Hand-over after yesterday's visit. The customer moulds plastic toys, with its own presses and toolroom, and wants a walking light-up toy robot for general shops, ages six and up.

What the robot does:
- It walks forward on two legs with its torso upright and its arms swinging. A child can also pose the arms.
- Head, chest and both hands light up. No sound.
- It walks at 50 mm/s or more on hard floors and tables, indoors, with household fluff about.

What they need:
- 200,000 a year.
- At most 250 mm tall and 225 mm wide over the hands, to fit the shelf box. At most 450 g with cells.
- Supply: three AA alkaline cells (IEC LR6), 4.5 V, as in the rest of their range. It draws 1.8 W at most while it walks, and plays for 4 hours on a set.
- The cells can be reached only with a tool, and the closure's fastener stays with the toy. One reversed cell must make no contact (IEC 62115).
- It stands on a tilt of 8 degrees, forward or back, wherever the legs stop.

Children will handle it roughly:
- They hold the legs while it runs, or force them either way. The drive must survive both.
- A foot takes 70 N sideways, and 70 N upward under the toe.
- An arm turned to its end takes 10 N at the hand, and none of that may reach the drive.
- Lit parts take a thumb's push of 50 N.

Limits at the factory:
- The toolroom builds moulds with two side slides at most.
- Assembly is by hand, with screwdrivers, small presses, cement and soldering irons. Nobody will adjust a finished toy.

## Design

## What the brief means in numbers

I take 220 mm of height and about 385 g with cells, or 3.8 N. The centre of mass then lies some 130 mm up.

- **Tilt:** 8° at 130 mm moves the weight 18 mm, so the feet must reach further than that in front of it and behind it.
- **Push at the feet:** a leg that swings 9° lifts the body on a slope of tan 9° = 0.16, which takes 0.6 N. With 0.4 N for the springs that brake the wheels, and some rolling drag, I allow 1.2 N at each foot.
- **Sideways, 70 N on a foot:** this acts about 105 mm below the waist, so 7.4 N m. It is the hardest load in the toy.

## How it walks

| Choice | Option | Result |
|---|---|---|
| Gait | Shift the weight from foot to foot | The soles' inner edges are 11 mm from the middle. The body must rock atan(11/130) = 5° at each step and balance on an edge. Rejected |
| | **Shuffle on one-way wheels** | Both feet stay down; no balancing |
| Ankle | Fixed | The sole tilts 9° and stands on one wheel. Rejected |
| | **Parallelogram** | Sole and torso stay level |
| Reduction | Worm, about 35 % efficient | 0.8 mN m × 129.5 × 0.35 = 36 mN m, no more than the need. Rejected |
| | **Crown gear and spur gears, about 65 %** | 67 mN m |
| Arms | Second motor | More current, from a supply held to 1.8 W. Rejected |
| | **Link from each leg** | Swings with the leg, no extra drive |

Two cranks half a turn apart rock the legs in opposition. Each has a 4 mm throw, 25.5 mm from the hip. On a 92 mm leg the stroke is 2 × 92 × 4/25.5 = 29 mm. The foot that is pushed back locks its wheels while the other rolls ahead. A spring in each wheel presses it against the sole and brakes it a little, so that the robot doesn't roll away down a slope.

## Speed and torque at the crank

A 130-size motor gives 0.8 mN m at 9,000 rpm. Stages of 8:28, 10:32, 10:34 and 10:34 make 129.5:1, so the crank turns at 70 rpm.

- **Speed:** one turn walks 2 × 29 = 58 mm. The 16-tooth ratchets lose up to 2π × 6.5/16 = 2.6 mm at each reversal. That leaves 53 mm × 1.16 turns/s, about 60 mm/s.
- **Torque needed:** at mid-stroke one crank pin is 21.5 mm from its hip and the other 29.5 mm. With 1.2 N on each foot the crank needs 1.2 × 92 × (4/21.5 + 4/29.5) = 36 mN m. It has 67.

The stalled motor would put 0.22 N m on the last gear. A slip clutch between that gear and the crankshaft lets go at about 0.11 N m, an estimate to be tested. Its notches have a 45° flank that pulls the spring arms one way round and a shallow ramp that pushes them the other way, so it slips either way.

## Keeping the torso upright

The leg is one bar of the parallelogram. A steel strip 14 mm in front of it is the other. The weight stands midway between the two, so both push as it walks and the play in their pins stays closed. Arms turned fully back move the weight behind the leg's pivot, 7 mm away, and so does a nose-up tilt of 8°; the strip then pulls, and its 0.2 mm of play leans the torso back by 0.2/14 = 0.8°.

At the end of the stroke, 70 N under the toe puts 70 × 46.8/13.8 = 237 N in the strip. At 4.4 × 1.5 mm and 92 mm between pins it buckles at π² × 210,000 × 1.24/92² = 303 N.

A length error of 0.24 mm leans the torso by 0.24/14 = 1°, and nothing adjusts it. So both holes of the strip are punched in one stroke, and crush ribs centre the leg on its carrier without play.

## Getting a sideways push into the torso

Each leg hangs on a carrier of glass-filled nylon, which passes through a guide in the waist and bears on a prop on the gear case about 19 mm higher. Two ribs make it 5.8 mm deep. At 45 N the moment is 45 × 105 = 4.7 N m, or about 130 MPa on 37 mm³. That is as far as I trust this material once it has taken up moisture. A deeper rib would meet the guide's outer edge, which is 0.3 mm away.

## Arms that can be posed

The link rocks a hollow hub about 12° back and 10° forward, and the arm grips the hub by an O-ring. It should slip at about 90 mN m (to be tested). An arm of 22 g with its weight 60 mm out needs 13 mN m, so it holds its pose. A lug on the arm stops on the fixed shoulder cap at 62° from hanging, either way, so at the end of travel all that the O-ring can't pass goes into the cap.

## Cells, lamps and leads

The cells lie crosswise in the back. The lips in front of each contact plate stand 1.3 mm off it and the dimple only 0.7 mm, so the flat end of a reversed cell stays clear by 0.3 to 0.6 mm, depending on the plate's play and the lips' draft. The door has two tabs and a screw with a waist, which stays in the door.

The board slides into rails on the gear case and carries the chest lamp. Five keyed sockets of four kinds keep the leads apart; only visor and claw share a kind, and they are fed alike. Motor and lamps are each to have a resettable fuse on the board; fuses and resistors aren't drawn. Wires reach the hands through the hollow hubs, with slack loops that take up the twist.

## Materials and processes at 200,000 a year

| Pieces | Material and process | What it asks of the shape |
|---|---|---|
| Torso, helmet, arm and leg shells, caps, shoes, soles, gear case, door | ABS, moulded | Walls mostly 1.2 to 1.4 mm, draft, halves that part on a seam |
| Chest lens, visor; dome | Green PS; clear PS, moulded | Facets or rings to spread the light |
| Claw halves | Green ABS, moulded | Hollow, cemented on pegs |
| Gears, clutch hub, cranks, shoulder hubs, arm links, ratchet wheels, pawls | Acetal, moulded | Round tooth roots; gates off running faces where there is room |
| Leg carriers | PA6-GF30, moulded | Gated at the top, so fibres lie along the ribs |
| Levelling links; contacts | Steel DC01, stamped | Flat outline; tails bent over under the bay's floor |
| Crankshaft | 23MnB4 wire, headed | A hexagon, which sets the cranks |
| Hip and link pins, axles | C10C wire, headed | Knurled where pressed |
| Tyres | Natural rubber, pressed | Stretched onto the wheel |
| Cell and wheel springs | Spring steel, coiled | |
| Boards | FR4 | |

Shoes and soles need a slide from each side for their cross holes, and the shoulder hub needs one. Motor, capacitor, switch, lamps, connectors, O-rings, dowels and 26 screws are bought.

## Order of assembly and service

1. Lay shaft, gears, clutch and motor in the left half of the case, grease them and screw on the right half. Press on the second crank.
2. Build the feet, with a spring in each wheel, close the leg shells round the carriers, and pin the legs to the case.
3. Lay this walker and the arms in the torso's rear, hook on the arm links, slide in the board, set the rear helmet with its lamp on the neck and push in the plugs.
4. Screw on the chest, then close the helmet round the neck.
5. Fit cells and door.

Two screws open the helmet, and then six open the torso. The cemented caps stay on the arms.

## Check against the brief

- **Height and width:** met, at most 221 mm of 250 and about 200 mm of 225.
- **Mass:** estimated at 385 g; to be weighed.
- **Speed:** met by calculation on fresh cells, about 60 mm/s against 50. It slows as they run down, so the voltage at which it drops below 50 must be worked out from the motor's curve. The pawls fall by their own weight, so fluff round them is to be tested.
- **Lights, no sound:** met, with one lamp each in head, chest and claw, three in the dome, and no sounder.
- **Supply:** not yet shown. While it walks, 4.5 V × 0.39 A = 1.76 W is only 2 % under 1.8 W, on estimated currents. They are to be measured; if they are over, the lamps need larger resistors. It draws more at the start and when the legs are held. Four hours takes 1.56 Ah; to be tested.
- **Cell access:** met. The door needs a screwdriver, and the screw's 2.3 mm thread can't slip out of its 1.9 mm hole.
- **Reversed cell:** met on paper, by 0.3 mm at worst; to be tested with cells of several makes.
- **Tilt:** nose-up met by calculation, to be tested; nose-down still open. Nose-down, on free wheels, 3.8 × sin 8° = 0.53 N would roll it away. The spring in each wheel, of 0.3 mm wire with two working turns, moves the wheel 0.2 mm to the far cheek, stays pushed in 1.8 mm and gives 79,000 × 0.3⁴ × 1.8/(8 × 3.9³ × 2) = 1.2 N. It rubs on one cheek of the sole at a radius of 1.95 mm, and the wheel on the other at about 2.9 mm. At a friction of 0.2 the four wheels hold 4 × 0.2 × 1.2 × (1.95 + 2.9)/6.5 = 0.7 N. With the feet side by side, the legs' worst case for tipping, the wheels reach 23 mm behind the weight and 25.5 mm in front, so it tips at about 10° and 11°. Nose-up, 1 + 0.8 = 1.8° of lean leaves barely more than 8°. Arms turned from 26° forward, where they swing, to 62° back shift the weight 2 × 22 × 60 × (sin 26° + sin 62°)/385 = 9.1 mm, so on its wheels alone it would then tip nose-up at about 6°, or 4° with the lean. So each sole has a heel plate that ends in a skid, 48 mm behind the weight and 0.6 mm off the floor. The robot sinks back onto it by 0.6/25 = 1.4°, and its weight then lies 130 × tan(8° + 1.8° + 1.4°) + 9.1 = 35 mm back, 13 mm short of the skid. Sinking frees about 3.8 × 10 × 0.024 = 0.9 N mm, and to tip over the skid takes 3.8 × 13²/(2 × 130) = 2.5 N mm. Nose-down the weight passes the strip, so the leg pulls and its play adds 0.8° too. Arms turned 62° forward shift the weight 2 × 22 × 60 × (sin 62° − sin 26°)/385 = 3 mm, so it tips at atan(22.5/130) − 1.8° = 8.0°, with nothing in hand. The toe, 1.2 mm up, catches it too late, so each sole needs a skid there as well.
- **Held or forced legs:** clutch provided; to be tested. At the end of the stroke the crank is at dead centre and the clutch can't help; the crank pin is then the leg's stop, and takes 92/25.2 = 3.7 times the push on the foot. While the clutch slips, the output gear turns on a narrow land of its hub, so wear needs watching.
- **70 N sideways on a foot:** missed, about 45 N. The carrier needs 70 × 105/130 = 57 mm³, so deeper ribs and a wider guide in the waist. The prop needs a larger face, as 70 × 105/19 = 387 N on under 7 mm² is over 55 MPa, too much for ABS; carrier, guide and prop are then to be tested at 70 N.
- **70 N under the toe:** still open, and to be tested. The strip has only 303/237 = 1.28 in hand against buckling, and the pins and plastic seats are unproved. The head of the strip's upper pin laps its ABS fork in the torso by 0.75 mm; all the load there would be 237/(4.4 × 0.75) = 72 MPa. The lap must grow, and the gear case's share be worked out.
- **10 N at the hand:** missed as worded, since the O-ring passes up to 90 mN m to the link. An arm swung by friction always passes some, so I ask the customer: may 90/10 = 9 N in the link reach the drive? The cap takes the rest, at most 10 × 107/11.8 = 91 N on 6.6 mm² of lug, or 14 MPa; its rib is to be tested.
- **50 N on lit parts:** ribs and a prop back the visor; all four parts to be tested.
- **Two slides, hand assembly, no adjustment:** met. The price is that upright stance rests on moulded lengths, and that the gate stubs of the crown and second gears must be trimmed flush.

To the customer: the model that follows doesn't yet have the stronger carriers with their guides and props, the toe skids or the longer lap at the strips' upper pins. Please don't release the toy until they are in, the 9 N in the arm link are settled and the tests are passed.

design.py (build123d, millimetres) builds the pieces and their assembly, and ends with product, the parts list, where each made piece names the folder of its shop programs. Its other words: bodies: what moves as one, the first standing still; joins: how the copies of a body hold; joints: a tree, each at 0 in the pose drawn; holds_by: the pair that keeps a setting, or hand, or load; stops: copies that meet at the end of a range; loops: pins that close a linkage; couples: gears, screws, belts and cables; followers: pushed along until they touch; rolls: how it runs on the floor; cables: drawn only; order: each copy with the way it comes from, and how far; show: about six seconds of the product at work; along: threaded on before the wire is fixed; yearly: how many are made in a year; spec: the ratings, loads, sizes and flows of such a product; drives: what moves each axis; tools: tool points with their payload. Part 1 of 4:

FILE: design.py
"""Walking light-up toy robot: one motor, a crank, two parallelogram legs on one-way wheels, and swinging arms."""

import functools
import math
from itertools import accumulate

from build123d import *

# The robot faces -y, and its left side is +x. Every shell is drawn lying on its parting plane:
# u across, v up, w out of the plane, which is also the way it leaves its mould.

# ---------------------------------------------------------------- mouldings
WALL, LEG_WALL, SHOE_WALL = 1.4, 1.3, 1.2
DRAFT = 1.0  # degrees, on ribs, bosses and steps
LEAN = math.tan(math.radians(1.4))  # draft of the shells' skins
SHUT_OFF = 3.5  # degrees, on the edges of windows where the mould's halves shut on each other
CORNER = WALL / 2  # inside, where two walls meet
GATE_POCKET = (2.6, 0.6)  # across and deep: it sinks the gate's stub in a face that runs past another

# Tapping screws: (thread, length, pilot, boss, spigot, well)
BODY_SCREW = (2.6, 8, 2.1, 5.4, 4.2, 5.4)
LIMB_SCREW = (2.3, 6, 1.8, 4.8, 3.8, 4.9)
LONG_SCREW, WAIST = (2.3, 12), (1.7, 7)  # of the carriers and the door; the door's is captive, and has a waist under its head: across, long
SPIGOT, SEAT = 1.4, 2.8  # a boss enters its well so far; the head bears so far behind the parting
LEAD_IN = 0.3  # on spigots, bores and pins

# ---------------------------------------------------------------- axes, with the legs upright: (y, z)
HIP = (8, 116)
CRANK = (3, 91)
THROW = 4
LEG_LENGTH = 92
ANKLE = (HIP[0], HIP[1] - LEG_LENGTH)
# The body's weight stands midway between hip and levelling link, so both always push, and the play of their pins stays closed.
LEVEL_OFFSET = -14  # the levelling link hangs so far in front of the hip
LEVEL_PIVOT = (HIP[0] + LEVEL_OFFSET, HIP[1])
SHOULDER = (0, 165)
HORN = (-5, 125.3)  # the carrier drives the arm link here
LEVER = 10  # of the shoulder hub
ARM_LINK = 40
ARM_SET = 26  # the arms swing about this angle, forward of hanging
ARM_STOP = 62  # and can be turned by hand until they stand so far from hanging, either way
FOOT_X = 34
CRANK_REACH, SLOT_LEAN = math.dist(HIP, CRANK), math.degrees(math.atan2(HIP[0] - CRANK[0], HIP[1] - CRANK[1]))  # the carrier's slot points at the hip
STRIDE = math.degrees(math.atan2(THROW, CRANK_REACH))
ANKLE_HEIGHT = HIP[1] - LEG_LENGTH * math.cos(math.radians(STRIDE))

# ---------------------------------------------------------------- torso
# Rows of a skin: (v, u0, u1, depth, fullness); fullness 0.55 is an ellipse, 1 nearly square.
centred = lambda rows: tuple((v, -half, half, depth, full) for v, half, depth, full in rows)
TRUNK = centred([(106, 28.2, 23.2, 0.68), (111, 28.5, 23.8, 0.68), (118, 30.3, 26, 0.7), (126, 34.8, 27.8, 0.74), (134, 38.6, 28.3, 0.78), (143, 39.8, 28.3, 0.8),
                 (155, 38.6, 27.8, 0.82), (165, 37.3, 25.8, 0.82), (171, 36.3, 22, 0.82), (175.5, 35, 15.5, 0.8), (179, 33, 4.5, 0.8)])
CHEST = centred([(119, 32, 27.8, 0.7), (126, 36, 29.4, 0.74), (134, 39.7, 30, 0.78), (143, 40.9, 30.1, 0.8), (155, 39.7, 29.7, 0.82), (165, 38.5, 27.8, 0.82),
                 (174, 37.5, 23, 0.82), (181, 36.6, 15.8, 0.82), (186.8, 35, 4.5, 0.8)])
BELT = centred([(103.5, 29.3, 24.4, 0.68), (107, 29.5, 24.8, 0.68), (110.3, 29.6, 25, 0.68)])
PELVIS = centred([(78, 13, 7, 0.9), (79.3, 16.4, 12.5, 0.92), (83, 17.2, 18, 0.95), (90, 17.4, 21, 0.95), (99, 17.4, 21.4, 0.95), (108.5, 17.4, 21.4, 0.95)])
# The back has the same outline and its own depths
BACK = {TRUNK: (22.4, 22.8, 23.3, 23.7, 24, 24, 24, 24, 23.8, 23.3, 22), CHEST: (23.8, 25.2, 25.7, 25.8, 25.8, 25.7, 25.4, 24.3, 21), BELT: (23.6, 23.9, 24), PELVIS: (9, 13, 16.5, 18, 18.2, 18.2)}
DISC_V, DISC_R, DISC_RIM, DISC_TOP = 142.5, 24, 31.4, 35
DISC_SLOTS, SLOT_STEP, SLOT_FROM, SLOT_TO = 6, 8.2, 12.8, 21.8
LENS_R, LENS_RISE, LENS_SEAT, LENS_RINGS = 9, 6, 32.9, (7.6, 6.6, 5.2, 3.6, 1.8)
on_disc = lambda r, angle: (r * math.cos(math.radians(angle)), DISC_V + r * math.sin(math.radians(angle)))
# Outlines of raised plates: corners, or lists of points on a curve
BREASTPLATE = [[on_disc(25.2, a) for a in (-42, -17, 8, 33, 57)], [(14.6, 165.8), (19.8, 170.5), (24.2, 177), (27.3, 184)], (28.6, 191), (48, 191), (48, 128.5), (33, 128), (27, 126.8)]
SHOULDER_HOLLOW = [(24.6, 167), (30.6, 183), (31.8, 191), (46, 191), (46, 132), (30.2, 132), (30.2, 156)]
SHOULDER_BLADE = [(28.6, 191), (48, 191), (48, 128.5), (24.2, 128.5), (24.2, 181.5)]
BLADE_HOLLOW = [(31.8, 191), (46, 191), (46, 132), (27.4, 132), (27.4, 180.8)]
FLANK = [(19.5, 126.5), (21.5, 123.5), (27, 121), (30.5, 116.5), (42, 116.5), (42, 130.5), (25, 130.5)]
VENT = [(29.6, 137.8), (29.3, 135), (32.8, 127.6), (36, 125.6), (49, 127), (49, 139), (34, 141)]
VENT_SLOTS, VENT_PITCH = 3, 2.3
COLLAR = [(4.6, 169.3), (13.2, 170.3), (19.5, 177), (13.2, 176.4), (6.2, 174.4)]
STOMACH = [(-7.6, 108.5), (7.6, 108.5), (9.4, 123), (-9.4, 123)]
mirrored = lambda half: half + [(-u, v) for u, v in half[::-1]]
CODPIECE = mirrored([(11.3, 79.8), (11.8, 89.8), (15, 92), (15, 106)])
CODPIECE_BED = mirrored([(14.3, 80.8), (14.6, 88.6), (16.6, 90.2), (16.6, 105)])
HOSE = [(6.8, 163.6), (12.3, 167.3), (17.9, 172.2), (22.6, 177.4), (26, 182)]
HOSE_D, HOSE_BEADS = 4.8, 9
SIDE_X, SIDE_SLOPE, SIDE_PAD = 39.1, 0.11, (17.5, 20.5)  # the oval face that the shoulder cap lies against
NECK = centred([(178.5, 8.5, 6.8, 0.85), (180.5, 8.5, 6.8, 0.85), (182.6, 8.5, 6.8, 0.85)])
NECK_FLANGE = centred([(181.8, 10.5, 8.4, 0.8), (182.6, 10.5, 8.4, 0.8), (183.5, 10.5, 8.4, 0.8)])
NECK_RING = centred([(177.9, 12.5, 9.5, 0.65), (179, 12.3, 9.3, 0.65), (180.1, 12, 9, 0.65)])
NECK_BORE = centred([(173, 6.5, 5, 0.75), (179, 6.5, 5, 0.75), (186, 6.5, 5, 0.75)])
# Inside the torso
BODY_SCREWS = [(side * u, v) for u, v in [(29.6, 179.8), (33.6, 139), (13.5, 108)] for side in (1, -1)]
HUB_RIB = (23.1, 24.7)
LEG_SLOT, LEG_GUIDE_TOP = (19.4, 26.1, 10.1), 107  # from, to, each way from the parting; its outer edge keeps the leg from splaying
SLOT_MOUTH = (103.5, 104.3)  # under the belt the slot's edges lean more: v from and to
CRADLE = (111.4, 120.8)  # bottom and top of the blocks that back the heads of the hip and link pins
CRANK_WINDOW = 8.1
CASE_RIBS, WIRE_CLIP = (6.4, 7.8), (12.7, 146, 2)  # the clip: u, v, and w at its mouth
LINK_GUIDE, LINK_GUIDES = (15.4, 16.7), [(126, 3), (160, 7)]  # each guide: v, and w at its tip
BOARD, BOARD_W, BOARD_T, BOARD_CORNER = (32, 20), 17.2, 1.2, 2
BOARD_RAIL = (1, 1.2)  # the gear case holds the board's long edges: how far each rail laps it, and its wall
# The cell bay takes three IEC LR6 (AA) cells
PACK, PACK_W = mirrored([(20.2, 112), (21.6, 121.5), (28.8, 122.4), (32, 125.6), (32, 174), (30.2, 175.8)]), 27.6
BAY_V, BAY_HALF, BAY_HIGH, BAY_FLOOR = 148.8, 28.4, 44.4, 11.2
CELL_D, CELL_LENGTH, CELL_PITCH = 14.3, 50.3, 14.6
CONTACT_T, CONTACT_HIGH, CONTACT_WIDE = 0.4, 13, 12.2
DIMPLE, DIMPLE_HIGH = 2.6, 0.7  # it reaches a cell's plus nub past the lips, but not the flat end of a reversed cell
SPRING_LENGTH = 2 * (BAY_HALF - CONTACT_T) - CELL_LENGTH - DIMPLE_HIGH
DOOR_W, DOOR_SCREW_V, DOOR_TABS, DOOR_SLIDE = PACK_W - WALL, 121.4, 15, 1.8
DOOR_CUP, DOOR_CUP_W = 7, PACK_W - 3.3  # it sinks the screw's head: across, and its underside
DOOR_SCREW_W, DOOR_BOSS_W = DOOR_CUP_W + 1.3, DOOR_CUP_W - 5.5  # under the screw's head, and where its thread begins to bite
SWITCH_AT, SWITCH_BODY, SWITCH_KNOB, SWITCH_TRAVEL = (11.6, 118), (12.7, 6.6, 6.4), 3.9, 2.2

# ---------------------------------------------------------------- helmet
HELMET_FLOOR = 180.2
FACE = centred([(174.5, 15, 13.3, 0.66), (HELMET_FLOOR, 17.2, 14.9, 0.66), (185, 18.3, 15.7, 0.63), (192, 19, 16, 0.6), (199, 19.3, 15.7, 0.57), (206, 17.6, 13.6, 0.55),
                (212, 13.8, 10.2, 0.55), (216, 8.8, 6.2, 0.55), (217.8, 3, 2.2, 0.55)])
HOOD = centred([(HELMET_FLOOR, 19, 17.2, 0.62), (186, 20.3, 18.6, 0.6), (197, 21.3, 19.5, 0.57), (205, 20.2, 18.3, 0.55), (212, 16.7, 14.9, 0.55), (217, 11.4, 10, 0.55), (219.2, 7, 6, 0.55), (220, 3, 2.6, 0.55)])
HOOD_EDGE, HELMET_V = 5, 198
BROW = [(-5, 196.2), (5, 196.2), (10.3, 201.5), (11.5, 212.4), [(9.3, 215.2), (0, 216.9), (-9.3, 215.2)], (-11.5, 212.4), (-10.3, 201.5)]
BROW_TOP = centred([(194, 21, 18.4, 0.66), (202, 20.5, 17.7, 0.66), (208, 19, 15.3, 0.66), (213, 17, 11.4, 0.66), (216.4, 15, 6.2, 0.66), (217.6, 13.5, 2.6, 0.66)])
NOSE = mirrored([(2.5, 191), (4.5, 194.3), (3.2, 197)])
FOREHEAD = mirrored([(2.4, 193), (14.4, 194.7), (17.2, 196), (17, 182), (24, 182), (24, 222)])  # with the straps in front of the ears
JAW = mirrored([(16.9, 173), (16.9, 189.8), (13, 189.3), (9, 187.9)])
CHEEK = [(12.7, 178), (16.2, 178), (16.2, 189.3), (12.7, 188.2)]
CHIN = mirrored([(5.2, 174.8), (3.2, 184.3)])
CHIN_LINE = mirrored([(4.6, 176.8), (6, 177.7), (13.8, 179.7), (15.6, 180.6), (27, 180.6), (27, 225)])
VISOR_WINDOW = mirrored([(3, 184.9), (4.8, 182.6), (8, 184), (9.2, 187.4), (13.8, 188.6), (14.7, 190), (14.4, 194.7), (11.2, 197), (4.3, 194.3), (2.6, 191.5)])
EAR_V, EAR_R, EAR_X = 189, 7.2, 23
VISOR_ROWS = [(182.3, 15.5, 13), (186.4, 16.3, 13.7), (190.5, 16.6, 14), (194.6, 16.5, 13.8), (198.7, 16, 13.2)]  # v, half width, depth
VISOR_BRIDGE, BRIDGE_W = mirrored([(2.8, 185.3), (2.8, 191.1)]), 14.4
VISOR_PEGS, VISOR_TAB = [(6.5, 201.4), (-6.5, 201.4)], (8, 9.2)
VISOR_EDGE, VISOR_RIBS, VISOR_PROP = 3, (13.4, 16.2, (185.4, 194)), (195.6, 11.65)  # w of its ends; ribs behind them: u from, to, each v; the prop behind its middle: v, w
HELMET_SCREWS, VISOR_LAMP_V, VISOR_LAMP_W = [(8, 208), (-8, 208)], 190.5, 3

# ---------------------------------------------------------------- arms: u outward, v up from the shoulder axis. The caps stand still on the torso.
CAP = ((-23.4, 43.6, 47.4, 3, 0.8), (-21.7, 42.2, 49.4, 7.5, 0.8), (-17.5, 41.6, 51.6, 12.5, 0.85), (-10, 40.7, 55.2, 17.3, 0.88), (0, 39.6, 59.6, 19.6, 0.85), (9, 38.7, 63.4, 19, 0.8),
       (14.5, 38.2, 64.2, 16.8, 0.75), (19, 38.4, 61.4, 12.8, 0.7), (22, 41, 56.8, 7.8, 0.65), (23.5, 44.2, 51.6, 2.8, 0.62))
CAP_PAD = [(42.6, 29), [(42.8, 18), (44, 9.8), (47.2, 4.6), (51.6, 3.2), (55.8, 5.6), (59.4, 11.4), (61.2, 18)], (61.6, 29)]
CAP_RIM = [(46.2, -27), (53, -27), (70, 11), (63.6, 13.4), (58.8, 2.6), (52.4, -10.6)]
CAP_RIM_TOP = [(-22.6, -3), (-22, 4.2), (-20.8, 6.7), (-19, 8.9), (-16, 11.7), (-13, 13.7), (-10, 15), (-5, 15.4), (3.5, 14.2), (6.9, 12.6), (10, 9.9), (12.2, 6.8), (13, -3)]  # (v, w): a ledge in place of a knife edge
CAP_MOUTH = (-24, 14.5)  # tilt and radius of the opening for the arm
CAP_PEGS = [(45.4, 19.4), (57.6, 16.8), (46, -19.6)]  # they locate its two halves, which are cemented round the arm
CAP_NECK, CAP_FLANGE = 7.9, (34.3, 36.75, 9.3)  # hexagons; the flange lies inside the torso: from, to, radius
BALL, BALL_R, BALL_FLAT = (48.6, 0), 16.5, 44.6
UPPER_ARM, UPPER_ARM_R = ((56.5, 0), (70, -25.5)), 7.6
# The shoulder hub and the friction rings (O-ring 8 x 1.5) of shoulders and wrist
ROOT_FROM, ROOT_R = 42.25, 6.9
JOURNAL, JOURNAL_BORE, RING_GROOVE = 10.15, 10.4, (8, 1.9)
HUB_END, HUB_BORE, HUB_RING_X, HUB_FLANGE, ARM_RIB = 50.2, 4.6, 44.4, (46.5, 48), (48.3, 49.8)
LUG, LUG_X, LUG_HALF = (9.6, 14), 42.6, 2.4  # the arm's stop stands on the flat of its ball: from and to which radius, its end, half its width
WIRE_GRIP = (18, 0.7)  # along the upper arm, and the gap that two ribs leave for the wires
SHOULDER_SCREW, FOREARM_SCREW = (58.8, -5.6), 24.5
WRIST_WALL, WRIST_RING, CLAW_LAMP = 47, 48.5, 34
DOME_FLANGE, DOME_BOARD, DOME_BOARD_R = (49.7, 50.9, 15.6), 39.4, 14.4
DOME_BOARD_FLAT = 13  # two flats keep it from turning
DOME_GATE_FLAT = 15.1  # on the flange: it keeps the gate's stub off the floor of the cuff's groove
# Forearms: top centre, tilt outward, and the outline as (along, radius)
CLAW_ARM = ((68.3, -21), 14, [(0, 10), (1.2, 12.2), (3.4, 13.6)], [(3.8, 14.1), (9, 16.7), (16, 18.4), (24, 18.9), (32, 18.3), (37.5, 17.3)], [(38.2, 16.9), (42.8, 16)])
DOME_ARM = ((68.8, -22), 10, [(0, 9.8), (1.2, 11.8), (3.4, 13.1)], [(3.8, 13.6), (9, 16), (16, 17.7), (24, 18.2), (31, 17.7), (35, 17.2)], [(35.6, 16.9), (42.3, 16)])
CLAW_CUFF = [[(43.2, 17), (46.2, 18.3), (49.3, 16.6)], (50.2, 0)]
DOME_CUFF = [(42.6, 16.5), (48.8, 16.3), (49.1, 17.4), (52.2, 17.4), (52.9, 0)]
ELBOW_BOSS = (24.5, 5.4, 21)  # along, radius, reach from the axis
ZIGZAG = [(63.6, -27), (65.4, -27), (68.2, -36.8), (81.4, -38.2), (85.4, -55.3), (83.7, -55.7), (80, -39.8), (66.9, -38.5)]
ELBOW_RECESS = mirrored([(3.6, -6.2), (4.4, -5.3), (3.6, -4.4)])
SIDE_RIBS = [((30.6, 19.3), (36, 18.5)), ((37, 18.3), (41.8, 17.2))]  # on the claw arm's outer side: (along, reach) at the two ends of each
# Armour on the dome arm: (along, half width, height) at the two ends of each block's top
ARMOUR = [((7.5, 3, 16.4), (15, 3.6, 18.4)), ((14.6, 4.6, 18.8), (27.6, 5.3, 19.6)), ((29, 4.3, 18.6), (33.2, 4.6, 19)), ((32.8, 4.4, 17.9), (46.8, 5.2, 16.8)),
          ((33.8, 3.2, 19.1), (36.1, 3.3, 19.8)), ((36.2, 3.4, 19.9), (48, 4.2, 17.1))]
DOME_R, DOME_AT = 14.5, 55
# Claw: (across, along) on the forearm's axis
CLAW = [(8.2, 50.6), (17.5, 63.5), (17.5, 75), (11.4, 85.4), (6.2, 84.6), (6, 81.8), (10.4, 75.6), (9.4, 69), (4, 64.4), (-1.6, 64), (-6.2, 67.4), (-6.6, 73), (-2, 77.6), (-2.6, 81), (-7.6, 81.2),
        (-13.4, 72), (-14.2, 59), (-8.4, 50.6)]
CLAW_HALF, CLAW_WALL, CLAW_HUB, CLAW_RIVETS = 6.3, 1.2, (0.2, 56.6), [(11.6, 64.4), (-8.6, 60.6)]
CLAW_JOINTS, CLAW_NICKS = [(1, 7), (2, 6), (15, 11)], (1, 2, 6, 7, 10, 11, 15, 16)  # grooves run between these corners, and down these
CLAW_LINES = [((3.8, 61.4), (10.4, 66.8)), ((-2.6, 61.6), (-8.4, 66)), ((-11.2, 59.8), (-14.2, 59)), ((-6.2, 67.4), (-10.2, 68.6))]  # the palm's lining, and two part joints

# ---------------------------------------------------------------- legs: u is y, v is z, w from the plane x = LEG_X
LEG_X, SEAM_SLOPE = 32, 0.032
seam_x = lambda v: 33 - (v - ANKLE[1]) * SEAM_SLOPE
# Rows of a leg: (v, front, back, inner x, outer x, fullness)
THIGH = ((63.6, -20, 12, 17, 45, 0.72), (68, -20, 12.5, 16.5, 44.6, 0.72), (75, -18.8, 13.5, 16.2, 43.3, 0.74), (86, -16, 14.5, 16.2, 41.2, 0.78), (96, -13.4, 14.8, 16.4, 39.6, 0.8),
         (100.4, -12, 14.4, 16.6, 38.8, 0.8), (103.2, -10.4, 13.2, 16.8, 38, 0.8))
HIP_TAB = ((95, -9.2, 12.2, 27, 37.4, 0.97), (103.5, -8.2, 11.6, 27, 37.4, 0.97), (107.2, -5, 9, 27, 37.4, 0.97), (108.6, -1, 5.5, 27, 37.2, 0.97))
KNEE = ((55, -15.6, 9, 20.2, 41.8, 0.78), (62, -15.6, 9, 20.2, 41.8, 0.78), (69, -15.6, 9, 20.2, 41.8, 0.78))
KNEE_BAND = ((57, -19.7, 12.4, 16.6, 45.2, 0.72), (59.2, -18.8, 11.9, 17.1, 44.8, 0.72), (61.4, -17.7, 11.2, 17.7, 44.2, 0.72))
SHIN = ((14, -12.5, 20.5, 18.2, 50.2, 0.74), (30, -12.5, 20.3, 18.2, 50, 0.74), (39, -12.7, 19.3, 17.8, 49.3, 0.69), (46, -14.8, 16.5, 17.5, 47, 0.68), (52, -16.7, 13.3, 17.6, 44.3, 0.7),
        (58.6, -18.4, 11.2, 17.8, 44, 0.72))
GREAVES = [(0.7, [(-27, 46.6), [(-17.5, 47.4), (-10, 49), (2, 52), (16, 53)], (29, 53), (29, 15), (-27, 15)]), (1.4, [(-26, 37), [(-15, 37.8), (-8, 39.6), (3, 43.4), (20, 44.6)], (28, 44.6), (28, 16), (-26, 16)])]
ANKLE_ARCH = [(-14.6, 5), (-14.6, 29.8), (-12.2, 29.5), (-9.6, 26.8), (-6.6, 21.6), (-2.4, 19), (10, 19), (14, 22), (17, 27.6), (20.5, 29.6), (30, 29.8), (30, 5)]
ANKLE_BOSS = (4.5, 25.2, 10, 13.6, 54.4)  # y, z, radius, inner x, outer x
GUARD_DEEP, GUARD_NOTCH = 7.4, ((-6.5, 27.2), 4.6)  # the notch in its front: (y, z), and across
KNEE_BOSS = (-1, 65, 6.5, 14.9, 46.2)
SHIN_TAB = (29, 36.6, 16.2, 27, 40.4)  # bottom, top, reach forward, inner x, outer x
THIGH_PAD = [(-8.5, 72.8), (7, 72.8), (9.5, 77), (9.5, 98), (7, 101), (-5.5, 101), (-8, 98), (-11, 77)]
THIGH_FLAT, THIGH_FLAT_FROM, THIGH_TOP = 18.4, 73, 102.8
# Inside the legs
KNEE_HOLLOW = ((56.4, -16.1, 10.2, 19.3, 42.4, 0.72), (58.2, -16.4, 10.1, 19.2, 42.6, 0.72), (60, -16.6, 10, 19.1, 42.8, 0.72))
CARRIER_X, CARRIER_RIB_X, CARRIER_BOSS_X, LINK_X = (20, 22.6), 25.8, 23.6, (23.4, 24.9)
CARRIER_SCREW, CARRIER_KEY, KEY_HOLE, KEY_GRIP = (6.6, 100), (2, 78), 7.7, 7.3  # three crush ribs in the hole centre the key without play, as it sets the leg's length
CARRIER_SPINE, CARRIER_GROOVE, CARRIER_RAIL = (-2.1, 5), (0.8, 2.1), 2.4  # y from and to; the wall round the slot
PROP_V = 124.6  # the gear case backs the carrier's top here
LEG_SCREWS = [(KNEE_BOSS[:2], 22.4), (CARRIER_KEY, 23.6)]  # place, and the x at which boss and well meet
# Shoulder pins: (tail, its length, shoulder, its length, head, its height). The knurled tail passes freely through what turns on the shoulder, and the shoulder stops the press.
FLOAT, PIN_PLAY, PRESS, KNURL = 0.15, 0.1, 0.04, 4.5  # end float on each side; play and interference on the diameter; length of the knurl
HIP_PIN = (3, 8, 4, CARRIER_BOSS_X - CARRIER_X[0] + 2 * FLOAT, 5.4, 1)
LINK_PIN = (2.5, 17, 3.2, LINK_X[1] - LINK_X[0] + 2 * FLOAT, 4.4, 1)
LINK_HOLE, LINK_EYE, LINK_WIDE, PEG_HOLE = LINK_PIN[2] + PIN_PLAY, 3.2, 4.4, 3.15
ANKLE_PIN, ANKLE_SEAT = (3, 30), 3.02  # it is shut in between two blind seats

# ---------------------------------------------------------------- feet, drawn standing on the floor
SOLE_UNDER, SOLE_TOP = 1.2, 2.6
# Rings of the shoe: (z, toe, heel, half width, fullness)
SHOE = ((1, -37.9, 34, 22, 0.63), (8, -37.2, 33.6, 21.7, 0.63), (14, -34.6, 32.7, 20.5, 0.64), (19, -29.6, 31, 18.2, 0.65), (23, -22.8, 27.8, 14.8, 0.65), (26.4, -13, 20.5, 8.4, 0.62))
RAND, RAND_LINE = 0.8, [(-46, -2), (-46, 23.4), [(-25, 22.8), (-19.5, 20), (-15.6, 16), (-13.4, 14)], (-12, 10.2), (20, 10.2), (25, 17.5), (40, 19), (40, -2)]
INSTEP, VAMP_LINE = 0.7, [(-47, -3), (-47, 27.6), [(-19, 25.6), (-16.4, 23.8), (-14.2, 21.2), (-11.6, 18.8)], (-6, 17.4), (15, 17.4), (19, 29), (41, 29), (41, -3)]  # the instep lies so far under the vamp
SCOOP = [(-12.6, 34), (-11.4, 21), (-8.4, 14.8), (-3, 13.4), (13, 13.4), (19, 17), (24.6, 34)]
HUMP, HUMP_HALF = [(-11, 17), (-10.8, 24.6), (-6.4, 29.4), (10, 29.4), (12.4, 26.8), (13.6, 17)], 8.2
LINK_SEAT = (5.4, FOOT_X - LINK_X[1] - FLOAT, 2.9)  # the hump's walls are thickened for the link pin: from, to, radius
TOE_LIP = (13.5, 9.6)  # half width, top
# A plate behind each heel catches the robot when it leans back; its skid stands so far off the floor
HEEL_PLATE, HEEL_SKID, HEEL_GAP = mirrored([(12, 28), (12, 46), (8, 50)]), mirrored([(7.5, 46.5), (7.5, 49.5)]), 0.6
# One-way wheels
AXLES, WHEEL_R, WHEEL_HALF, CHEEKS = (-24.5, 24), 6.5, 4.1, (4.3, 6.2)
RATCHET, RATCHET_WIDE, TYRE_SEAT, TYRE_BORE, TYRE_WIDE = (16, 3.7, 4.7), 2.7, 9, 8.4, 4.5  # the tyre is stretched onto its seat
PAWL_PIVOT, PAWL_AT, AXLE_SEAT = (3.2, 9.6), 121, 1.98
AXLE_D, AXLE_LENGTH = 2, 12  # the pawls turn on pins of the same size
WHEEL_SPRING = (4.2, 0.3, 3.2)  # across, wire, length with the wheel drawn midway, 0.2 less than in use; free it is 5.2 long, with two working turns. It brakes the wheel against the sole's cheeks
SPRING_FLOOR = CHEEKS[0] - 0.02 - WHEEL_SPRING[2]  # of its recess in the wheel
SOLE_SCREWS, SOLE_JOINT = [(14.5, 2), (-14.5, 2)], 6

# ---------------------------------------------------------------- gear case and gears, module 0.5: u is y, v is z, w is x
MODULE, SHIFT, GAP = 0.5, 0.3, 0.05
MOTOR_TEETH, CROWN_TEETH, PINION_TEETH, SECOND_TEETH, WHEEL_TEETH = 8, 28, 10, 32, 34
RATIO = CROWN_TEETH / MOTOR_TEETH * SECOND_TEETH * WHEEL_TEETH**2 / PINION_TEETH**3
TRAIN_ANGLE = 100.5  # the shafts stand in one line from the crank
centres = lambda teeth: MODULE * (PINION_TEETH + teeth) / 2 + GAP
in_line = lambda far: (CRANK[0] + far * math.cos(math.radians(TRAIN_ANGLE)), CRANK[1] + far * math.sin(math.radians(TRAIN_ANGLE)))
THIRD, SECOND, CROWN = (in_line(far) for far in accumulate([centres(WHEEL_TEETH), centres(WHEEL_TEETH), centres(SECOND_TEETH)]))
SECOND_W, THIRD_W, OUTPUT_W, CROWN_W, GEAR_ENDS = (-0.4, 1.2), (-7.1, -5.3), (-4.8, -0.9), (1.75, 2.9, 4.1), (-7.3, 4.8)
GEAR_BORE, GEAR_HUB, WIDE_HUB, GEAR_GATE = 2.15, 3.9, 4.5, 4  # the third gear's gate lies in its wheel's face, so far from the axis
GEAR_PIN, GEAR_PIN_END = 18, 8.7  # the pins are pressed into the left half, and stand on their floor
PIN_SEAT, PIN_SLOT = 2.05, 0.3  # in the right half the third gear's pin has a round seat; the other two have slots, so much longer along the train
MOTOR_FACE, PINION_FROM, PINION_LENGTH = CROWN[1] + 14.2, CROWN[1] + 5, 5
CASE_IN, CASE_OUT, CASE_BOSS = 7.7, 9.1, 10.4
CASE_SCREWS, CASE_EAR = [(-12.3, 98), (13.2, 109.6), (-17.3, 158.5)], 2
SHAFT_FLATS, SHAFT_LENGTH = 3, 31  # a hexagon, which sets the cranks half a turn apart
CRANK_X, CRANK_JOURNAL, CRANK_BORE = (7.9, 14.5, 17.5), 7.4, 7.55  # x of the journal's end, of the web and of its face
CRANK_PIN, CRANK_FILLET = 6, 0.6  # at dead centre it is the leg's stop
CRANK_RECESS, HUB_GATE = (6, 0.4), 2.4  # in the journal's end, across and deep: room for the stub of the clutch hub's gate, which lies so far from the axis
# The slip clutch: two spring arms of the hub click in the notches of a cup on the output gear. Greased, they let go at about 0.11 N m either way, with 1.1 % of strain.
CUP_R, CUP_W, NOTCHES, CLUTCH_WAIST = (6.1, 7.4), (-2.8, 6.4), 8, 1.5  # the cup's floor is the gear's bearing on the hub; the hub's hexagon is narrowest at the waist
NOTCH_RAMP = 25  # degrees round the cup: the shallow flank of each notch, which lifts an arm that is pushed
CLUTCH_HUB, CLUTCH_COLLAR, CLUTCH_ARM, CLUTCH_ARC, CLUTCH_LIFT, CLUTCH_TORQUE = 5.4, 7, (4.2, 5.7), 125, 0.4, 0.11  # the arm: from and to which radius

# ---------------------------------------------------------------- electric parts
MOTOR_TAGS, LAMP_PITCH, SWITCH_PITCH = 7, 2.54, 4.7
CONTACT_TAIL, CONTACT_HOLE = (2.8, 1.7, 5.2), 1.5  # the tail: off centre, half width, length
TAIL_HOLE, TAIL_BEND = (CONTACT_TAIL[0], CONTACT_TAIL[1] - CONTACT_TAIL[2]), (1, 0.4, 45)  # the bend: below the plate, radius, angle
SPRING_D, SPRING_WIRE = 5.4, 0.5
DOME_LAMPS = [(0, 6), (5.2, -3), (-5.2, -3)]
# JST sockets on the main board, which face the open chest: the middle of each one's pins, and its kind (series, poles).
# Only visor and claw, which are fed alike, share a kind, so no lead fits where it does harm. Of three poles the middle one is empty.
SOCKETS = {"supply": ((0, -5.6), ("PH", 3)), "motor": ((3.9, 6.7), ("PH", 2)), "dome": ((11.4, -5.6), ("ZH", 3)), "visor": ((-3.9, 6.7), ("ZH", 2)), "claw": ((-11.4, -5.6), ("ZH", 2))}
SOCKET_PINS = {"PH": (2, 0.75), "ZH": (1.5, 0.73)}  # pitch, hole
SOCKET_BODY = {"PH": (1.95, -2.8, 1.7, 6, 8), "ZH": (1.5, -2.2, 1.3, 4.5, 5.8)}  # past the end pins, v from and to, high, and high with its plug
PAD_PITCH, PAD_HOLE = 3.6, 0.6  # solder pads of the dome board
DOME_PADS, WIRE_D = (-7.6, 5.4), 0.9


# ================================================================ shapes that the pieces share
def turned(point, angle, about=(0, 0)):
    c, s, u, v = math.cos(math.radians(angle)), math.sin(math.radians(angle)), point[0] - about[0], point[1] - about[1]
    return (about[0] + u * c - v * s, about[1] + u * s + v * c)


def pair(shape):
    return [shape, shape.mirror(Plane.YZ)]


def between(a, b, t):
    return tuple(p + (q - p) * t for p, q in zip(a, b))


@functools.cache
def eased(rows, grow=0.0):
    """Rows at even steps on curves that never overshoot the given ones, moved out by grow (in, if it is negative)."""
    steps = [math.hypot(b[0] - a[0], max(abs(q - p) for p, q in zip(a[1:4], b[1:4]))) for a, b in zip(rows, rows[1:])]
    rates = [[(q - p) / h for p, q in zip(a, b)] for a, b, h in zip(rows, rows[1:], steps)]
    slopes = [rates[0], *([2 * p * q / (p + q) if p * q > 0 else 0 for p, q in zip(a, b)] for a, b in zip(rates, rates[1:])), rates[-1]]
    starts, count, out = [0, *accumulate(steps)], 2 * len(rows) - 1 if len(rows) > 3 else 3, []

    def at(s):
        k = min(sum(s >= x for x in starts[1:]), len(steps) - 1)
        t, h = (s - starts[k]) / steps[k], steps[k]
        return [(1 + 2 * t) * (1 - t) ** 2 * a + t * (1 - t) ** 2 * h * p + t * t * (3 - 2 * t) * b + t * t * (t - 1) * h * q for a, b, p, q in zip(rows[k], rows[k + 1], slopes[k], slopes[k + 1])]

    for i in range(count):
        s = starts[-1] * i / (count - 1)
        row, before, after = at(s), at(max(s - 2, 0)), at(min(s + 2, starts[-1]))
        tilts = [math.atan2(way * (after[j] - before[j]), after[0] - before[0]) for j, way in ((1, -1), (2, 1), (3, 1))]
        rise = -sum(math.sin(t) ** 3 for t in tilts) / (sum(math.sin(t) ** 2 for t in tilts) + 0.05)
        end = (2 * i / (count - 1) - 1) ** (5 if count > 3 else 1)
        rise += abs(end) * (math.copysign(1, end) - rise)
        wider = [grow * (1 + rise * math.sin(t)) / math.cos(t) for t in tilts]
        out.append((row[0] + grow * rise, row[1] - wider[0], row[2] + wider[1], row[3] + wider[2], row[4]))
    return out


def arch(u0, u1, depth, full, foot=0.0, lean=LEAN):
    """Poles of the curve over a row, from u1 to u0."""
    mid, half, knee = (u0 + u1) / 2, (u1 - u0) / 2, foot + full * (depth - foot)
    side = [(half, foot), (half - lean * (knee - foot), knee), (full * (half - lean * (knee - foot)), depth)]
    return [(mid + u, w) for u, w in side] + [(mid - u, w) for u, w in side[::-1]]


def bulge(rows, grow=0.0, past=1.0, seam=lambda v: 0):
    """Half a sculpted body, lofted through its rows. It starts a little past the parting and leans in everywhere, its ends too."""
    rows, wires = eased(rows, grow), []
    for i, (v, u0, u1, depth, full) in enumerate(rows):
        tip = LEAN * (1 - 2 * i / (len(rows) - 1))
        poles = [Vector(u, v + tip * w, w) for u, w in arch(u0, u1, depth, full, seam(v) - past)]
        wires.append(Wire([Edge.make_bspline(poles, [0, 0, 0, 0, 1, 1, 2, 2, 2, 2], 3), Edge.make_line(poles[-1], poles[0])]))
    return Solid.make_loft(wires)


def height(rows, u, v, grow=0.0):
    """How high the skin stands over the point (u, v); 0 outside it."""
    rows = eased(rows, grow)
    for a, b in zip(rows, rows[1:]):
        if a[0] <= v <= b[0]:
            _, u0, u1, depth, full = between(a, b, (v - a[0]) / (b[0] - a[0]))
            poles = arch(u0, u1, depth, full)[:3] + [((u0 + u1) / 2, depth)]
            for t in (k / 100 for k in range(101)):
                x, w = (sum(math.comb(3, j) * t**j * (1 - t) ** (3 - j) * p[n] for j, p in enumerate(poles)) for n in (0, 1))
                if x - poles[3][0] <= abs(u - poles[3][0]) + 1e-9:
                    return w
    return 0


def points_of(outline):
    return [p for stroke in outline for p in (stroke if isinstance(stroke, list) else [stroke])]


def inset(points, by):
    """The corners of an outline, moved inward; by is one size, or one for each corner."""
    ring = [Vector(*p) for p in points]
    way = math.copysign(1, sum(a.cross(b).Z for a, b in zip(ring, ring[1:] + ring[:1])))
    inward = [Vector(0, 0, way).cross(b - a).normalized() for a, b in zip(ring, ring[1:] + ring[:1])]
    moved = [p + (m + n) * (d / (1 + m.dot(n))) for p, m, n, d in zip(ring, inward[-1:] + inward, inward, by if isinstance(by, list) else [by] * len(ring))]
    return [(p.X, p.Y) for p in moved]


def wire(outline, points):
    """The outline's lines and curves, drawn through these points."""
    edges, k = [], 0
    for stroke in outline:
        n = len(stroke) if isinstance(stroke, list) else 1
        if n > 1:
            edges.append(Edge.make_spline([Vector(*p) for p in points[k : k + n]], parameters=list(range(n))))
        k += n
        edges.append(Edge.make_line(points[k - 1], points[k % len(points)]))
    return Wire(edges)


def stack(outline, *levels):
    """An outline drawn at several levels (w, inset), joined by straight faces."""
    return Solid.make_loft([wire(outline, [(*p, w) for p in inset(points_of(outline), by)]) for w, by in levels], ruled=True)


def prism(outline, w0, w1, draft=DRAFT):
    """The outline at w0, drawn out to w1. It narrows on the way, or widens if the draft is negative."""
    return stack(outline, (w0, 0), (w1, abs(w1 - w0) * math.tan(math.radians(draft))))


def box(u0, u1, v0, v1):
    return [(u0, v0), (u1, v0), (u1, v1), (u0, v1)]


def post(at, w0, w1, d, draft=0.0):
    """A round of diameter d at w0, drawn out to w1. It narrows on the way, or widens if the draft is negative."""
    place, length = Plane((*at, w0), x_dir=(0.6, 0.8, 0), z_dir=(0, 0, w1 - w0)), abs(w1 - w0)
    return Solid.make_cone(d / 2, d / 2 - length * math.tan(math.radians(draft)), length, place) if draft else Solid.make_cylinder(d / 2, length, place)


def bore(at, w0, w1, d, lead=LEAD_IN, draft=0.0):
    """A hole of diameter d from its mouth at w0, where it has a lead-in, to w1."""
    deep = abs(w1 - w0)
    return lathe([(-0.5, d / 2 + lead + 0.5), (lead, d / 2), (deep, d / 2 - (deep - lead) * math.tan(math.radians(draft)))], (*at, w0), (0, 0, w1 - w0))


def gate_pocket(r, face, way=1):
    """In a face that looks along way * w."""
    across, deep = GATE_POCKET
    return post((r, 0), face + way * 0.1, face - way * deep, across, 20)


def rooted(features, floor):
    """Ribs and bosses on a patch of floor at that w, rounded where they meet it."""
    with BuildPart() as roots:
        add(features)
        split(bisect_by=Plane.XY.offset(floor))
        low, high = roots.part.bounding_box().min, roots.part.bounding_box().max
        add(prism(box(low.X - 2, high.X + 2, low.Y - 2, high.Y + 2), floor - 0.5, floor, 0))
        fillet([edge for hole in roots.faces().filter_by_position(Axis.Z, floor - 0.01, floor + 0.01).sort_by(SortBy.AREA)[-1].inner_wires() for edge in hole.edges()], CORNER)
    return roots.part


def six_sides(flats):
    return [turned((flats / math.sqrt(3), 0), 60 * k) for k in range(6)]


def plate(rows, outline, rise, bevel, top=None, seam=lambda v: 0):
    """A raised plate with a bevelled edge that follows the skin. Its face stands rise above the skin, or is the skin top."""
    base = points_of(outline)
    crown = (top, 0.0) if top else (rows, rise)
    low = [max(height(rows, *p) - 0.7, seam(p[1]) - 2.5) if height(rows, *p) else seam(p[1]) - 2.5 for p in base]
    high = [max(height(crown[0], *p, crown[1]), w + 0.7) + 0.7 for p, w in zip(inset(base, bevel), low)]
    taper, roof = math.tan(math.radians(DRAFT)), max(r[3] for r in crown[0]) + rise + 3
    rings = [([-(w + 5) * taper for w in low], [-5] * len(base)), (0, low), ([bevel + (b - a) * taper for a, b in zip(low, high)], high), ([bevel + (roof - a) * taper for a in low], [roof] * len(base))]
    cutter = Solid.make_loft([wire(outline, [(*p, w) for p, w in zip(inset(base, by), ws)]) for by, ws in rings], ruled=True)
    return bulge(*crown, past=0.9 - 0.2 * rise, seam=seam) & cutter


def lathe(outline, origin=(0, 0, 0), way=(1, 0, 0)):
    """An outline of (along, radius), turned about an axis. Its ends are closed to the axis."""
    points = points_of(outline)
    outline = [(points[0][0], 0)] * bool(points[0][1]) + outline + [(points[-1][0], 0)] * bool(points[-1][1])
    origin, way = Vector(*origin), Vector(*way).normalized()
    out = Vector(0, 0, -1) if abs(way.Z) < 0.5 else Vector(0.6, 0.8, 0)
    edges, last = [], None
    for stroke in outline + outline[:1]:
        run = [origin + way * s + out * r for s, r in points_of([stroke])]
        edges += [Edge.make_line(last, run[0])] if last is not None else []
        edges += [Edge.make_spline(run)] if len(run) > 1 and (last is None or stroke is not outline[0]) else []
        last = run[-1]
    return Solid.revolve(Face(Wire(edges)), 360, Axis(origin, way))


UP = (0, 0, 1)


# ================================================================ the skin
def shallower(rows, rear):
    return tuple((*r[:3], depth, r[4]) for r, depth in zip(rows, BACK[rows])) if rear else rows


def hose():
    """A ribbed hose lying on the chest; its flanks run straight back to the skin."""
    path, wires = Edge.make_spline([Vector(*p) for p in HOSE]), []
    for bead in range(HOSE_BEADS):
        for share, r in ((0, HOSE_D / 2 - 0.45), (0.13, HOSE_D / 2), (0.87, HOSE_D / 2), (1, HOSE_D / 2 - 0.45))[: 3 + (bead == HOSE_BEADS - 1)]:
            t = (bead + share) / HOSE_BEADS
            at, across = path.position_at(t), path.tangent_at(t).cross(Vector(UP))
            w = 26.8 - 8.5 * t - 13 * t**3
            foot = r + 0.5 * LEAN * (w + 1.5)
            spot = lambda a, h: at + across * a + Vector(0, 0, h)
            wires.append(Wire([Edge.make_line(spot(foot, -1.5), spot(r, w)), Edge.make_three_point_arc(spot(r, w), spot(0, w + 0.95 * r), spot(-r, w)),
                               Edge.make_line(spot(-r, w), spot(-foot, -1.5)), Edge.make_line(spot(-foot, -1.5), spot(foot, -1.5))]))
    return Solid.make_loft(wires, ruled=True)


def side_pad():
    face = Plane((SIDE_X, SHOULDER[1], 0), x_dir=(-SIDE_SLOPE, 1, 0), z_dir=(1, SIDE_SLOPE, LEAN))
    return Solid.extrude(Face(Wire(Edge.make_ellipse(*SIDE_PAD[::-1], face))), (-7, 0, 0))


def disc():
    """The chest disc with its four fans of blind slots and the wedge above the lens."""
    crown = lambda rise: [(DISC_RIM - 9, DISC_R + 0.3), (DISC_RIM - 0.9 + rise, DISC_R), [(DISC_RIM + rise, DISC_R - 0.9), (DISC_TOP - 1.5 + rise, 16.8), (DISC_TOP + rise, LENS_R + 1)], (DISC_TOP + rise, 0)]
    centre = (0, DISC_V, 0)
    slot = [(SLOT_FROM, -0.6), (SLOT_TO - 0.6, -1.15), (SLOT_TO, 0), (SLOT_TO - 0.6, 1.15), (SLOT_FROM, 0.6)]
    angles = [45 + 90 * fan + SLOT_STEP * (k - (DISC_SLOTS - 1) / 2) for fan in range(4) for k in range(DISC_SLOTS)]
    floor = lambda r: DISC_TOP - 1.2 - (r - SLOT_FROM) * 0.29
    slots = [Solid.make_loft([wire(slot, [(*turned((u, DISC_V + v * wide), a, centre), floor(u) + w) for u, v in slot]) for w, wide in ((0, 0.3), (1.35, 1.3))], ruled=True) for a in angles]
    wedge = lathe([(s - 0.3, r and r + 0.4) for s, r in crown(1)[:2]] + crown(0.8)[2:], centre, UP) & stack(mirrored([(4, DISC_V + 7), (11.4, DISC_V + 27)]), (DISC_RIM - 8.5, -0.15), (DISC_RIM, 0), (DISC_TOP + 2, 2.4))
    return lathe(crown(0), centre, UP).cut(*slots).fuse(wedge)


def vent_slot(k):
    """Its outer wall leans out, or it would leave a knife edge on the steep flank."""
    u, ends = 33 + k * VENT_PITCH, []
    for inner, v, lean in [(u + 1.3 - 0.2 * k, 129.6 + 1.1 * k, -LEAN), (u, 137.6, LEAN)]:
        near, far = (height(CHEST, inner + across, v, 1.3) for across in (0, 0.6))
        section = [(inner, near), (inner + 0.6, far), (inner + 2.2, far + 1.4), (inner - 0.1, near + 6)]
        ends.append(Wire.make_polygon([(across, v + lean * (w - near), w) for across, w in section]))
    return Solid.make_loft(ends, ruled=True)


def vent(rear):
    pad = plate(shallower(CHEST, rear), VENT, 2, 0.9)
    return pad if rear else pad.cut(*(vent_slot(k) for k in range(VENT_SLOTS)))


def torso_skin(rear):
    trunk, chest, pelvis = (shallower(rows, rear) for rows in (TRUNK, CHEST, PELVIS))
    with BuildPart() as skin:
        add(bulge(trunk))
        add(bulge(shallower(BELT, rear), past=1.2))
        add(bulge(pelvis, past=1.4))
        add([bulge(NECK_RING, past=1.6), bulge(NECK, past=1.8), bulge(NECK_FLANGE, past=1.5)])
        add(pair(plate(trunk, SHOULDER_BLADE if rear else BREASTPLATE, 0, 1 if rear else 2.2, top=chest)))
        add(pair(plate(trunk, FLANK, 0.7, 0.7)))
        add(pair(vent(rear)))
        add(pair(side_pad()))
        if rear:
            add(stack(PACK, (4, 0), (PACK_W - 0.7, 0.45), (PACK_W, 1.1)))
        else:
            add(plate(pelvis, CODPIECE_BED, 0.7, 0.4))
            add(plate(pelvis, CODPIECE, 1.5, 0.8))
            add(plate(trunk, STOMACH, 0.55, 1))
            add(pair(plate(trunk, COLLAR, 0.9, 0.5)))
            add(pair(hose()))
            add(disc())
    return skin.part


def ears():
    return pair(lathe([(15, EAR_R + 0.4), (EAR_X - 1.5, EAR_R), [(EAR_X - 0.6, EAR_R - 1), (EAR_X - 0.25, EAR_R / 2), (EAR_X, 0)]], (0, EAR_V, 0)))


def throat():
    """The room behind the chin guard."""
    return prism(box(-17, 17, 170, HELMET_FLOOR), -3, 16, 0.7) & bulge(centred([(171, 13, 11.2, 0.66), (177, 14.4, 12.4, 0.66), (183, 15.8, 13.6, 0.66)]), past=2.5)


def helmet_skin(rear):
    with BuildPart() as skin:
        add(bulge(HOOD, past=1.3))
        if not rear:
            add(lathe([(-3, 28), (HOOD_EDGE - 2, 27), (HOOD_EDGE, 21), (HOOD_EDGE + 3.5, 16), (HOOD_EDGE + 3.5, 0)], (0, HELMET_V, 0), UP), mode=Mode.INTERSECT)
            add(bulge(FACE))
            add(plate(FACE, FOREHEAD, 0.55, 0.4))
            add(plate(FACE, BROW, 0, 3.4, top=BROW_TOP))
            add(plate(FACE, NOSE, 1.5, 0.6))
            add(plate(FACE, JAW, 0.8, 0.4))
            add(pair(plate(FACE, CHEEK, 1.4, 0.6)))
            add(plate(FACE, CHIN, 2.3, 1.1))
            add(prism(CHIN_LINE, -3, 22, 0.7), mode=Mode.INTERSECT)
            add(throat(), mode=Mode.SUBTRACT)
        add(ears())
    return skin.part


@functools.cache
def cap_skin():
    with BuildPart() as skin:
        add(bulge(CAP))
        add(plate(CAP, CAP_RIM, 0.5, 0.4) & Solid.extrude(Face(Wire.make_polygon([(40, v, w) for v, w in CAP_RIM_TOP])), (35, 0, 0)))
        add(plate(CAP, CAP_PAD, 1.7, 1.3))
    return skin.part


def forearm_frame(arm):
    """Across the forearm, back up along it, and out of the parting plane."""
    return Pos(*arm[0]) * Rot(0, 0, arm[1])


DOWN = (0, -1, 0)


def ball(inward=0.0):
    sphere = Solid.make_sphere(BALL_R - inward, Plane((*BALL, 0), x_dir=(0, 0, -1), z_dir=(0.8, 0.6, 0)).rotated((0, 20, 0)))
    return sphere.split(Plane((BALL_FLAT + inward, 0, 0), z_dir=(1, 0, -LEAN)))


def upper_arm(inward=0.0):
    (start, end), r = UPPER_ARM, UPPER_ARM_R - 1.4 * inward  # its wall is thicker, as it bears the whole arm
    return ball(inward).fuse(lathe([(1.5, r), (math.dist(start, end) + inward, r)], start, Vector(*end) - Vector(*start)))


def hexagon(r, u0, u1):
    return Solid.extrude(Face(Wire.make_polygon([(u0, *turned((r, 0), 60 * k)) for k in range(6)])), (u1 - u0, 0, 0))

def cap_neck(gap=0.0):
    """The torso's halves close round it, and the shoulder hub turns in it."""
    near, far, r = CAP_FLANGE
    cut = lambda shape, u, lean: shape.split(Plane((u, 0, 0), z_dir=(1, SIDE_SLOPE, lean)), Keep.BOTTOM)
    neck = hexagon(CAP_NECK + gap, 32, 44).fuse(cut(hexagon(r + gap, 32, 39), far + gap, 0.045))
    return cut(neck.split(Plane((near - 8 * gap, 0, 0), z_dir=(1, 0, -0.012))), CAP[4][1] + 1, 0)


def boss_dishes(arm):
    along, r, reach = ELBOW_BOSS
    return [forearm_frame(arm) * lathe([(reach - 1.1, 0), (reach - 0.9, r - 1.9), (reach + 0.2, r - 1.2), (reach + 1.5, r - 1.4)], (0, -along, 0), (way, 0, 0)) for way in (1, -1)]


def arm_skin(arm, rear):
    along, r, reach = ELBOW_BOSS
    outline = [(-0.7, 0), arm[2], arm[3], *arm[4], *(CLAW_CUFF if arm is CLAW_ARM else DOME_CUFF)]
    with BuildPart() as skin:
        add(forearm_frame(arm) * lathe(outline, way=DOWN))
        if not rear:
            grooves = [forearm_frame(arm) * prism(ELBOW_RECESS, 8, 21, -1.5)] + [prism(ZIGZAG, 8, 21, -1.5)] * (arm is CLAW_ARM)
            add([groove.cut(forearm_frame(arm) * lathe([[(s, r - 0.5) for s, r in arm[3]], (44, 15.7)], way=DOWN)) for groove in grooves], mode=Mode.SUBTRACT)
        add([upper_arm(), lathe([(ROOT_FROM, JOURNAL / 2), (ROOT_FROM + 0.05, ROOT_R), (BALL_FLAT + 1, ROOT_R)])])
        add(prism(box(LUG_X, BALL_FLAT + 0.8, *LUG), -1, LUG_HALF))
        with Locations(forearm_frame(arm)):
            add(pair(lathe([(15, r + 0.3), (reach - 0.4, r), (reach, r - 0.5), (reach + 0.2, 0)], (0, -along, 0))))
            if arm is DOME_ARM:
                add(pair(prism(box(16.1, 18.3, -52.8, -48.2), -1, 2.2, 6)))
            else:
                add([prism([(r0 - 2, -s0), (r1 - 2, -s1), (r1, -s1), (r0, -s0)], -1, 2.4, 4) for (s0, r0), (s1, r1) in SIDE_RIBS])
            if arm is DOME_ARM and not rear:
                for (s0, half0, w0), (s1, half1, w1) in ARMOUR:
                    top = [(-half0, -s0), (half0, -s0), (half1, -s1), (-half1, -s1)]
                    add(Solid.make_loft([wire(top, [(*p, w - drop) for p, w in zip(inset(top, -0.3 * drop), (w0, w0, w1, w1))]) for drop in (4.5, 0)], ruled=True))
        add(boss_dishes(arm), mode=Mode.SUBTRACT)
    return skin.part


def leg_w(x, outer):
    return x - LEG_X if outer else LEG_X - x


def leg_rows(rows, outer):
    return tuple((v, front, back, leg_w(x1 if outer else x0, outer), full) for v, front, back, x0, x1, full in rows)


def leg_seam(outer):
    return lambda v: leg_w(seam_x(v), outer)


def leg_parting(outer):
    return Plane((0, 0, leg_seam(outer)(0)), x_dir=(1, 0, 0), z_dir=(0, SEAM_SLOPE if outer else -SEAM_SLOPE, 1))


def leg_disc(boss, outer, deep):
    y, z, r, *faces = boss
    w = leg_w(faces[outer], outer)
    return lathe([(w - deep, r + 0.2), (w - 1.5, r), (w, r - 1.3), (w, 0.62 * r), (w - 0.8, 0.54 * r), (w - 0.8, 0)], (y, z, 0), UP)


def ankle_opening():
    return leaning(prism(ANKLE_ARCH, -6, 26, 0.6), (ANKLE_ARCH[0][0] + 0.4, 0), (-1, 0))


def thigh_pad(outer=True):
    return tuple((v, u0 - 1, u1 + 1, depth + 3.6 - (v - 75) * 0.045, 0.9) for v, u0, u1, depth, _ in leg_rows(THIGH, outer))


def beyond_flat(wall=0.0):
    """What the inner shell gives up to pass the pelvis."""
    return prism(box(-25, 20, THIGH_FLAT_FROM - wall, 115), leg_w(THIGH_FLAT + wall, False), 20, -8)


def leg_skin(outer):
    seam, thigh, shin = leg_seam(outer), leg_rows(THIGH, outer), leg_rows(SHIN, outer)
    bottom, top, reach, *sides = SHIN_TAB
    with BuildPart() as skin:
        add(bulge(shin, seam=seam))
        for rise, outline in GREAVES:
            add(plate(shin, outline, rise, 0.6, seam=seam))
        add(stack([(-11, bottom + 0.9), (-reach, bottom), (-reach, top - 2.6), (-13.4, top), (-11, top)], (-3, 0), (leg_w(sides[outer], outer) - 0.8, 0.15), (leg_w(sides[outer], outer), 0.7)))
        add(ankle_opening(), mode=Mode.SUBTRACT)
        add(bulge(leg_rows(KNEE_BAND, outer), past=1.15, seam=seam))
        add(bulge(leg_rows(KNEE, outer), past=1.3, seam=seam))
        add(bulge(thigh, past=1.6, seam=seam))
        if outer:
            add(bulge(leg_rows(HIP_TAB, outer), past=1.2, seam=seam))
            add(plate(thigh, THIGH_PAD, 0, 2.2, top=thigh_pad(), seam=seam))
        else:
            add(beyond_flat(), mode=Mode.SUBTRACT)
        add([leg_disc(ANKLE_BOSS, outer, GUARD_DEEP).cut(post(GUARD_NOTCH[0], 8, 26, GUARD_NOTCH[1], -DRAFT)), leg_disc(KNEE_BOSS, outer, 10)])
    return skin.part


def ring(z, toe, heel, half, full):
    poles = arch(toe, heel, half, full, lean=0)
    return Wire(Edge.make_bspline([(x, y, z) for y, x in poles[:-1] + [(y, -x) for y, x in poles[-2::-1]]], [0, 0, 0, 0, 1, 1, 2, 2, 3, 3, 4, 4, 4, 4], 3))


def last(grow=0.0):
    """The shoe's form, lofted through level rings."""
    rows = eased(SHOE, grow)
    return Solid.make_loft([ring(*row) for row in rows])


def across_foot(outline, x0, x1, inward=0.0):
    """An outline (y, z), drawn out across the foot."""
    return Plane.YZ * stack(outline, (x0, inward), (x1, inward))


def upright(half, grow=0.0):
    """A slab through the middle of the foot, with draft."""
    return prism(box(-half - grow - 0.1, half + grow + 0.1, -50, 50), 10, 40, 0.6)


def scoops(wall=0.0):
    """The shoe falls back on both sides, where the leg's ankle guards come down."""
    scoop = across_foot(inset(SCOOP, -wall), 0, 30).cut(upright(HUMP_HALF, -wall)).solid()
    return pair(scoop.fillet(CORNER + wall, [edge for edge in scoop.faces().sort_by(Axis.X)[0].edges() if edge.center().Z < SCOOP[0][1] - 1]))


def toe_arch(gap=0.0):
    half, top = TOE_LIP
    side = [(half + gap, SOLE_TOP), (0.9 * half + gap, 0.56 * top + gap), (0.6 * half + gap, 0.88 * top + gap)]
    outline = [(-half - gap - 0.3, -1), [(-u, v) for u, v in side] + [(0, top + gap)] + side[::-1], (half + gap + 0.3, -1)]
    return Plane.XZ * stack(outline, (25, 0), (46, 0))


def shoe_skin():
    with BuildPart() as skin:
        add(last(-INSTEP))
        add(last() & across_foot(VAMP_LINE, -31, 31))
        add(last(RAND) & across_foot(RAND_LINE, -30, 30))
        add(across_foot(HUMP, -12, 12) & upright(HUMP_HALF, 1))
        add(scoops(), mode=Mode.SUBTRACT)
    return skin.part


# ================================================================ screws between two shells
def boss(at, screw, joint=0.0, reach=45):
    return post(at, joint, reach, screw[3], -0.6)


def spigot(at, screw, joint=0.0):
    r = screw[4] / 2
    return lathe([(-0.5, r), (SPIGOT - LEAD_IN, r - 0.03), (SPIGOT, r - LEAD_IN)], (*at, joint), (0, 0, -1))


def pilot(at, screw, start, end):
    return post(at, start - 0.5, end, screw[2] + 0.06, 0.6)


def well_wall(at, screw, joint=0.0, reach=45):
    return post(at, joint, reach, screw[5] + 2.4, -0.6)


def well(at, screw, joint=0.0, grow=0.0):
    """The hole that sinks a screw's head, from the outside."""
    return post(at, joint + SEAT - grow, 50, screw[5] + 2 * grow, -0.6)


def well_floor(at, screw, joint=0.0):
    """The socket for the other shell's spigot, and the screw's way through."""
    return post(at, joint - 1, joint + SPIGOT + 0.1, screw[4] + 0.25, DRAFT).fuse(post(at, joint, joint + SEAT + 1, screw[0] + 0.25))


def rib(u0, u1, v0, v1, start=-4.0, reach=45):
    """A rib that thickens toward the wall it stands on."""
    return prism(box(u0, u1, v0, v1), start, reach, -0.55)
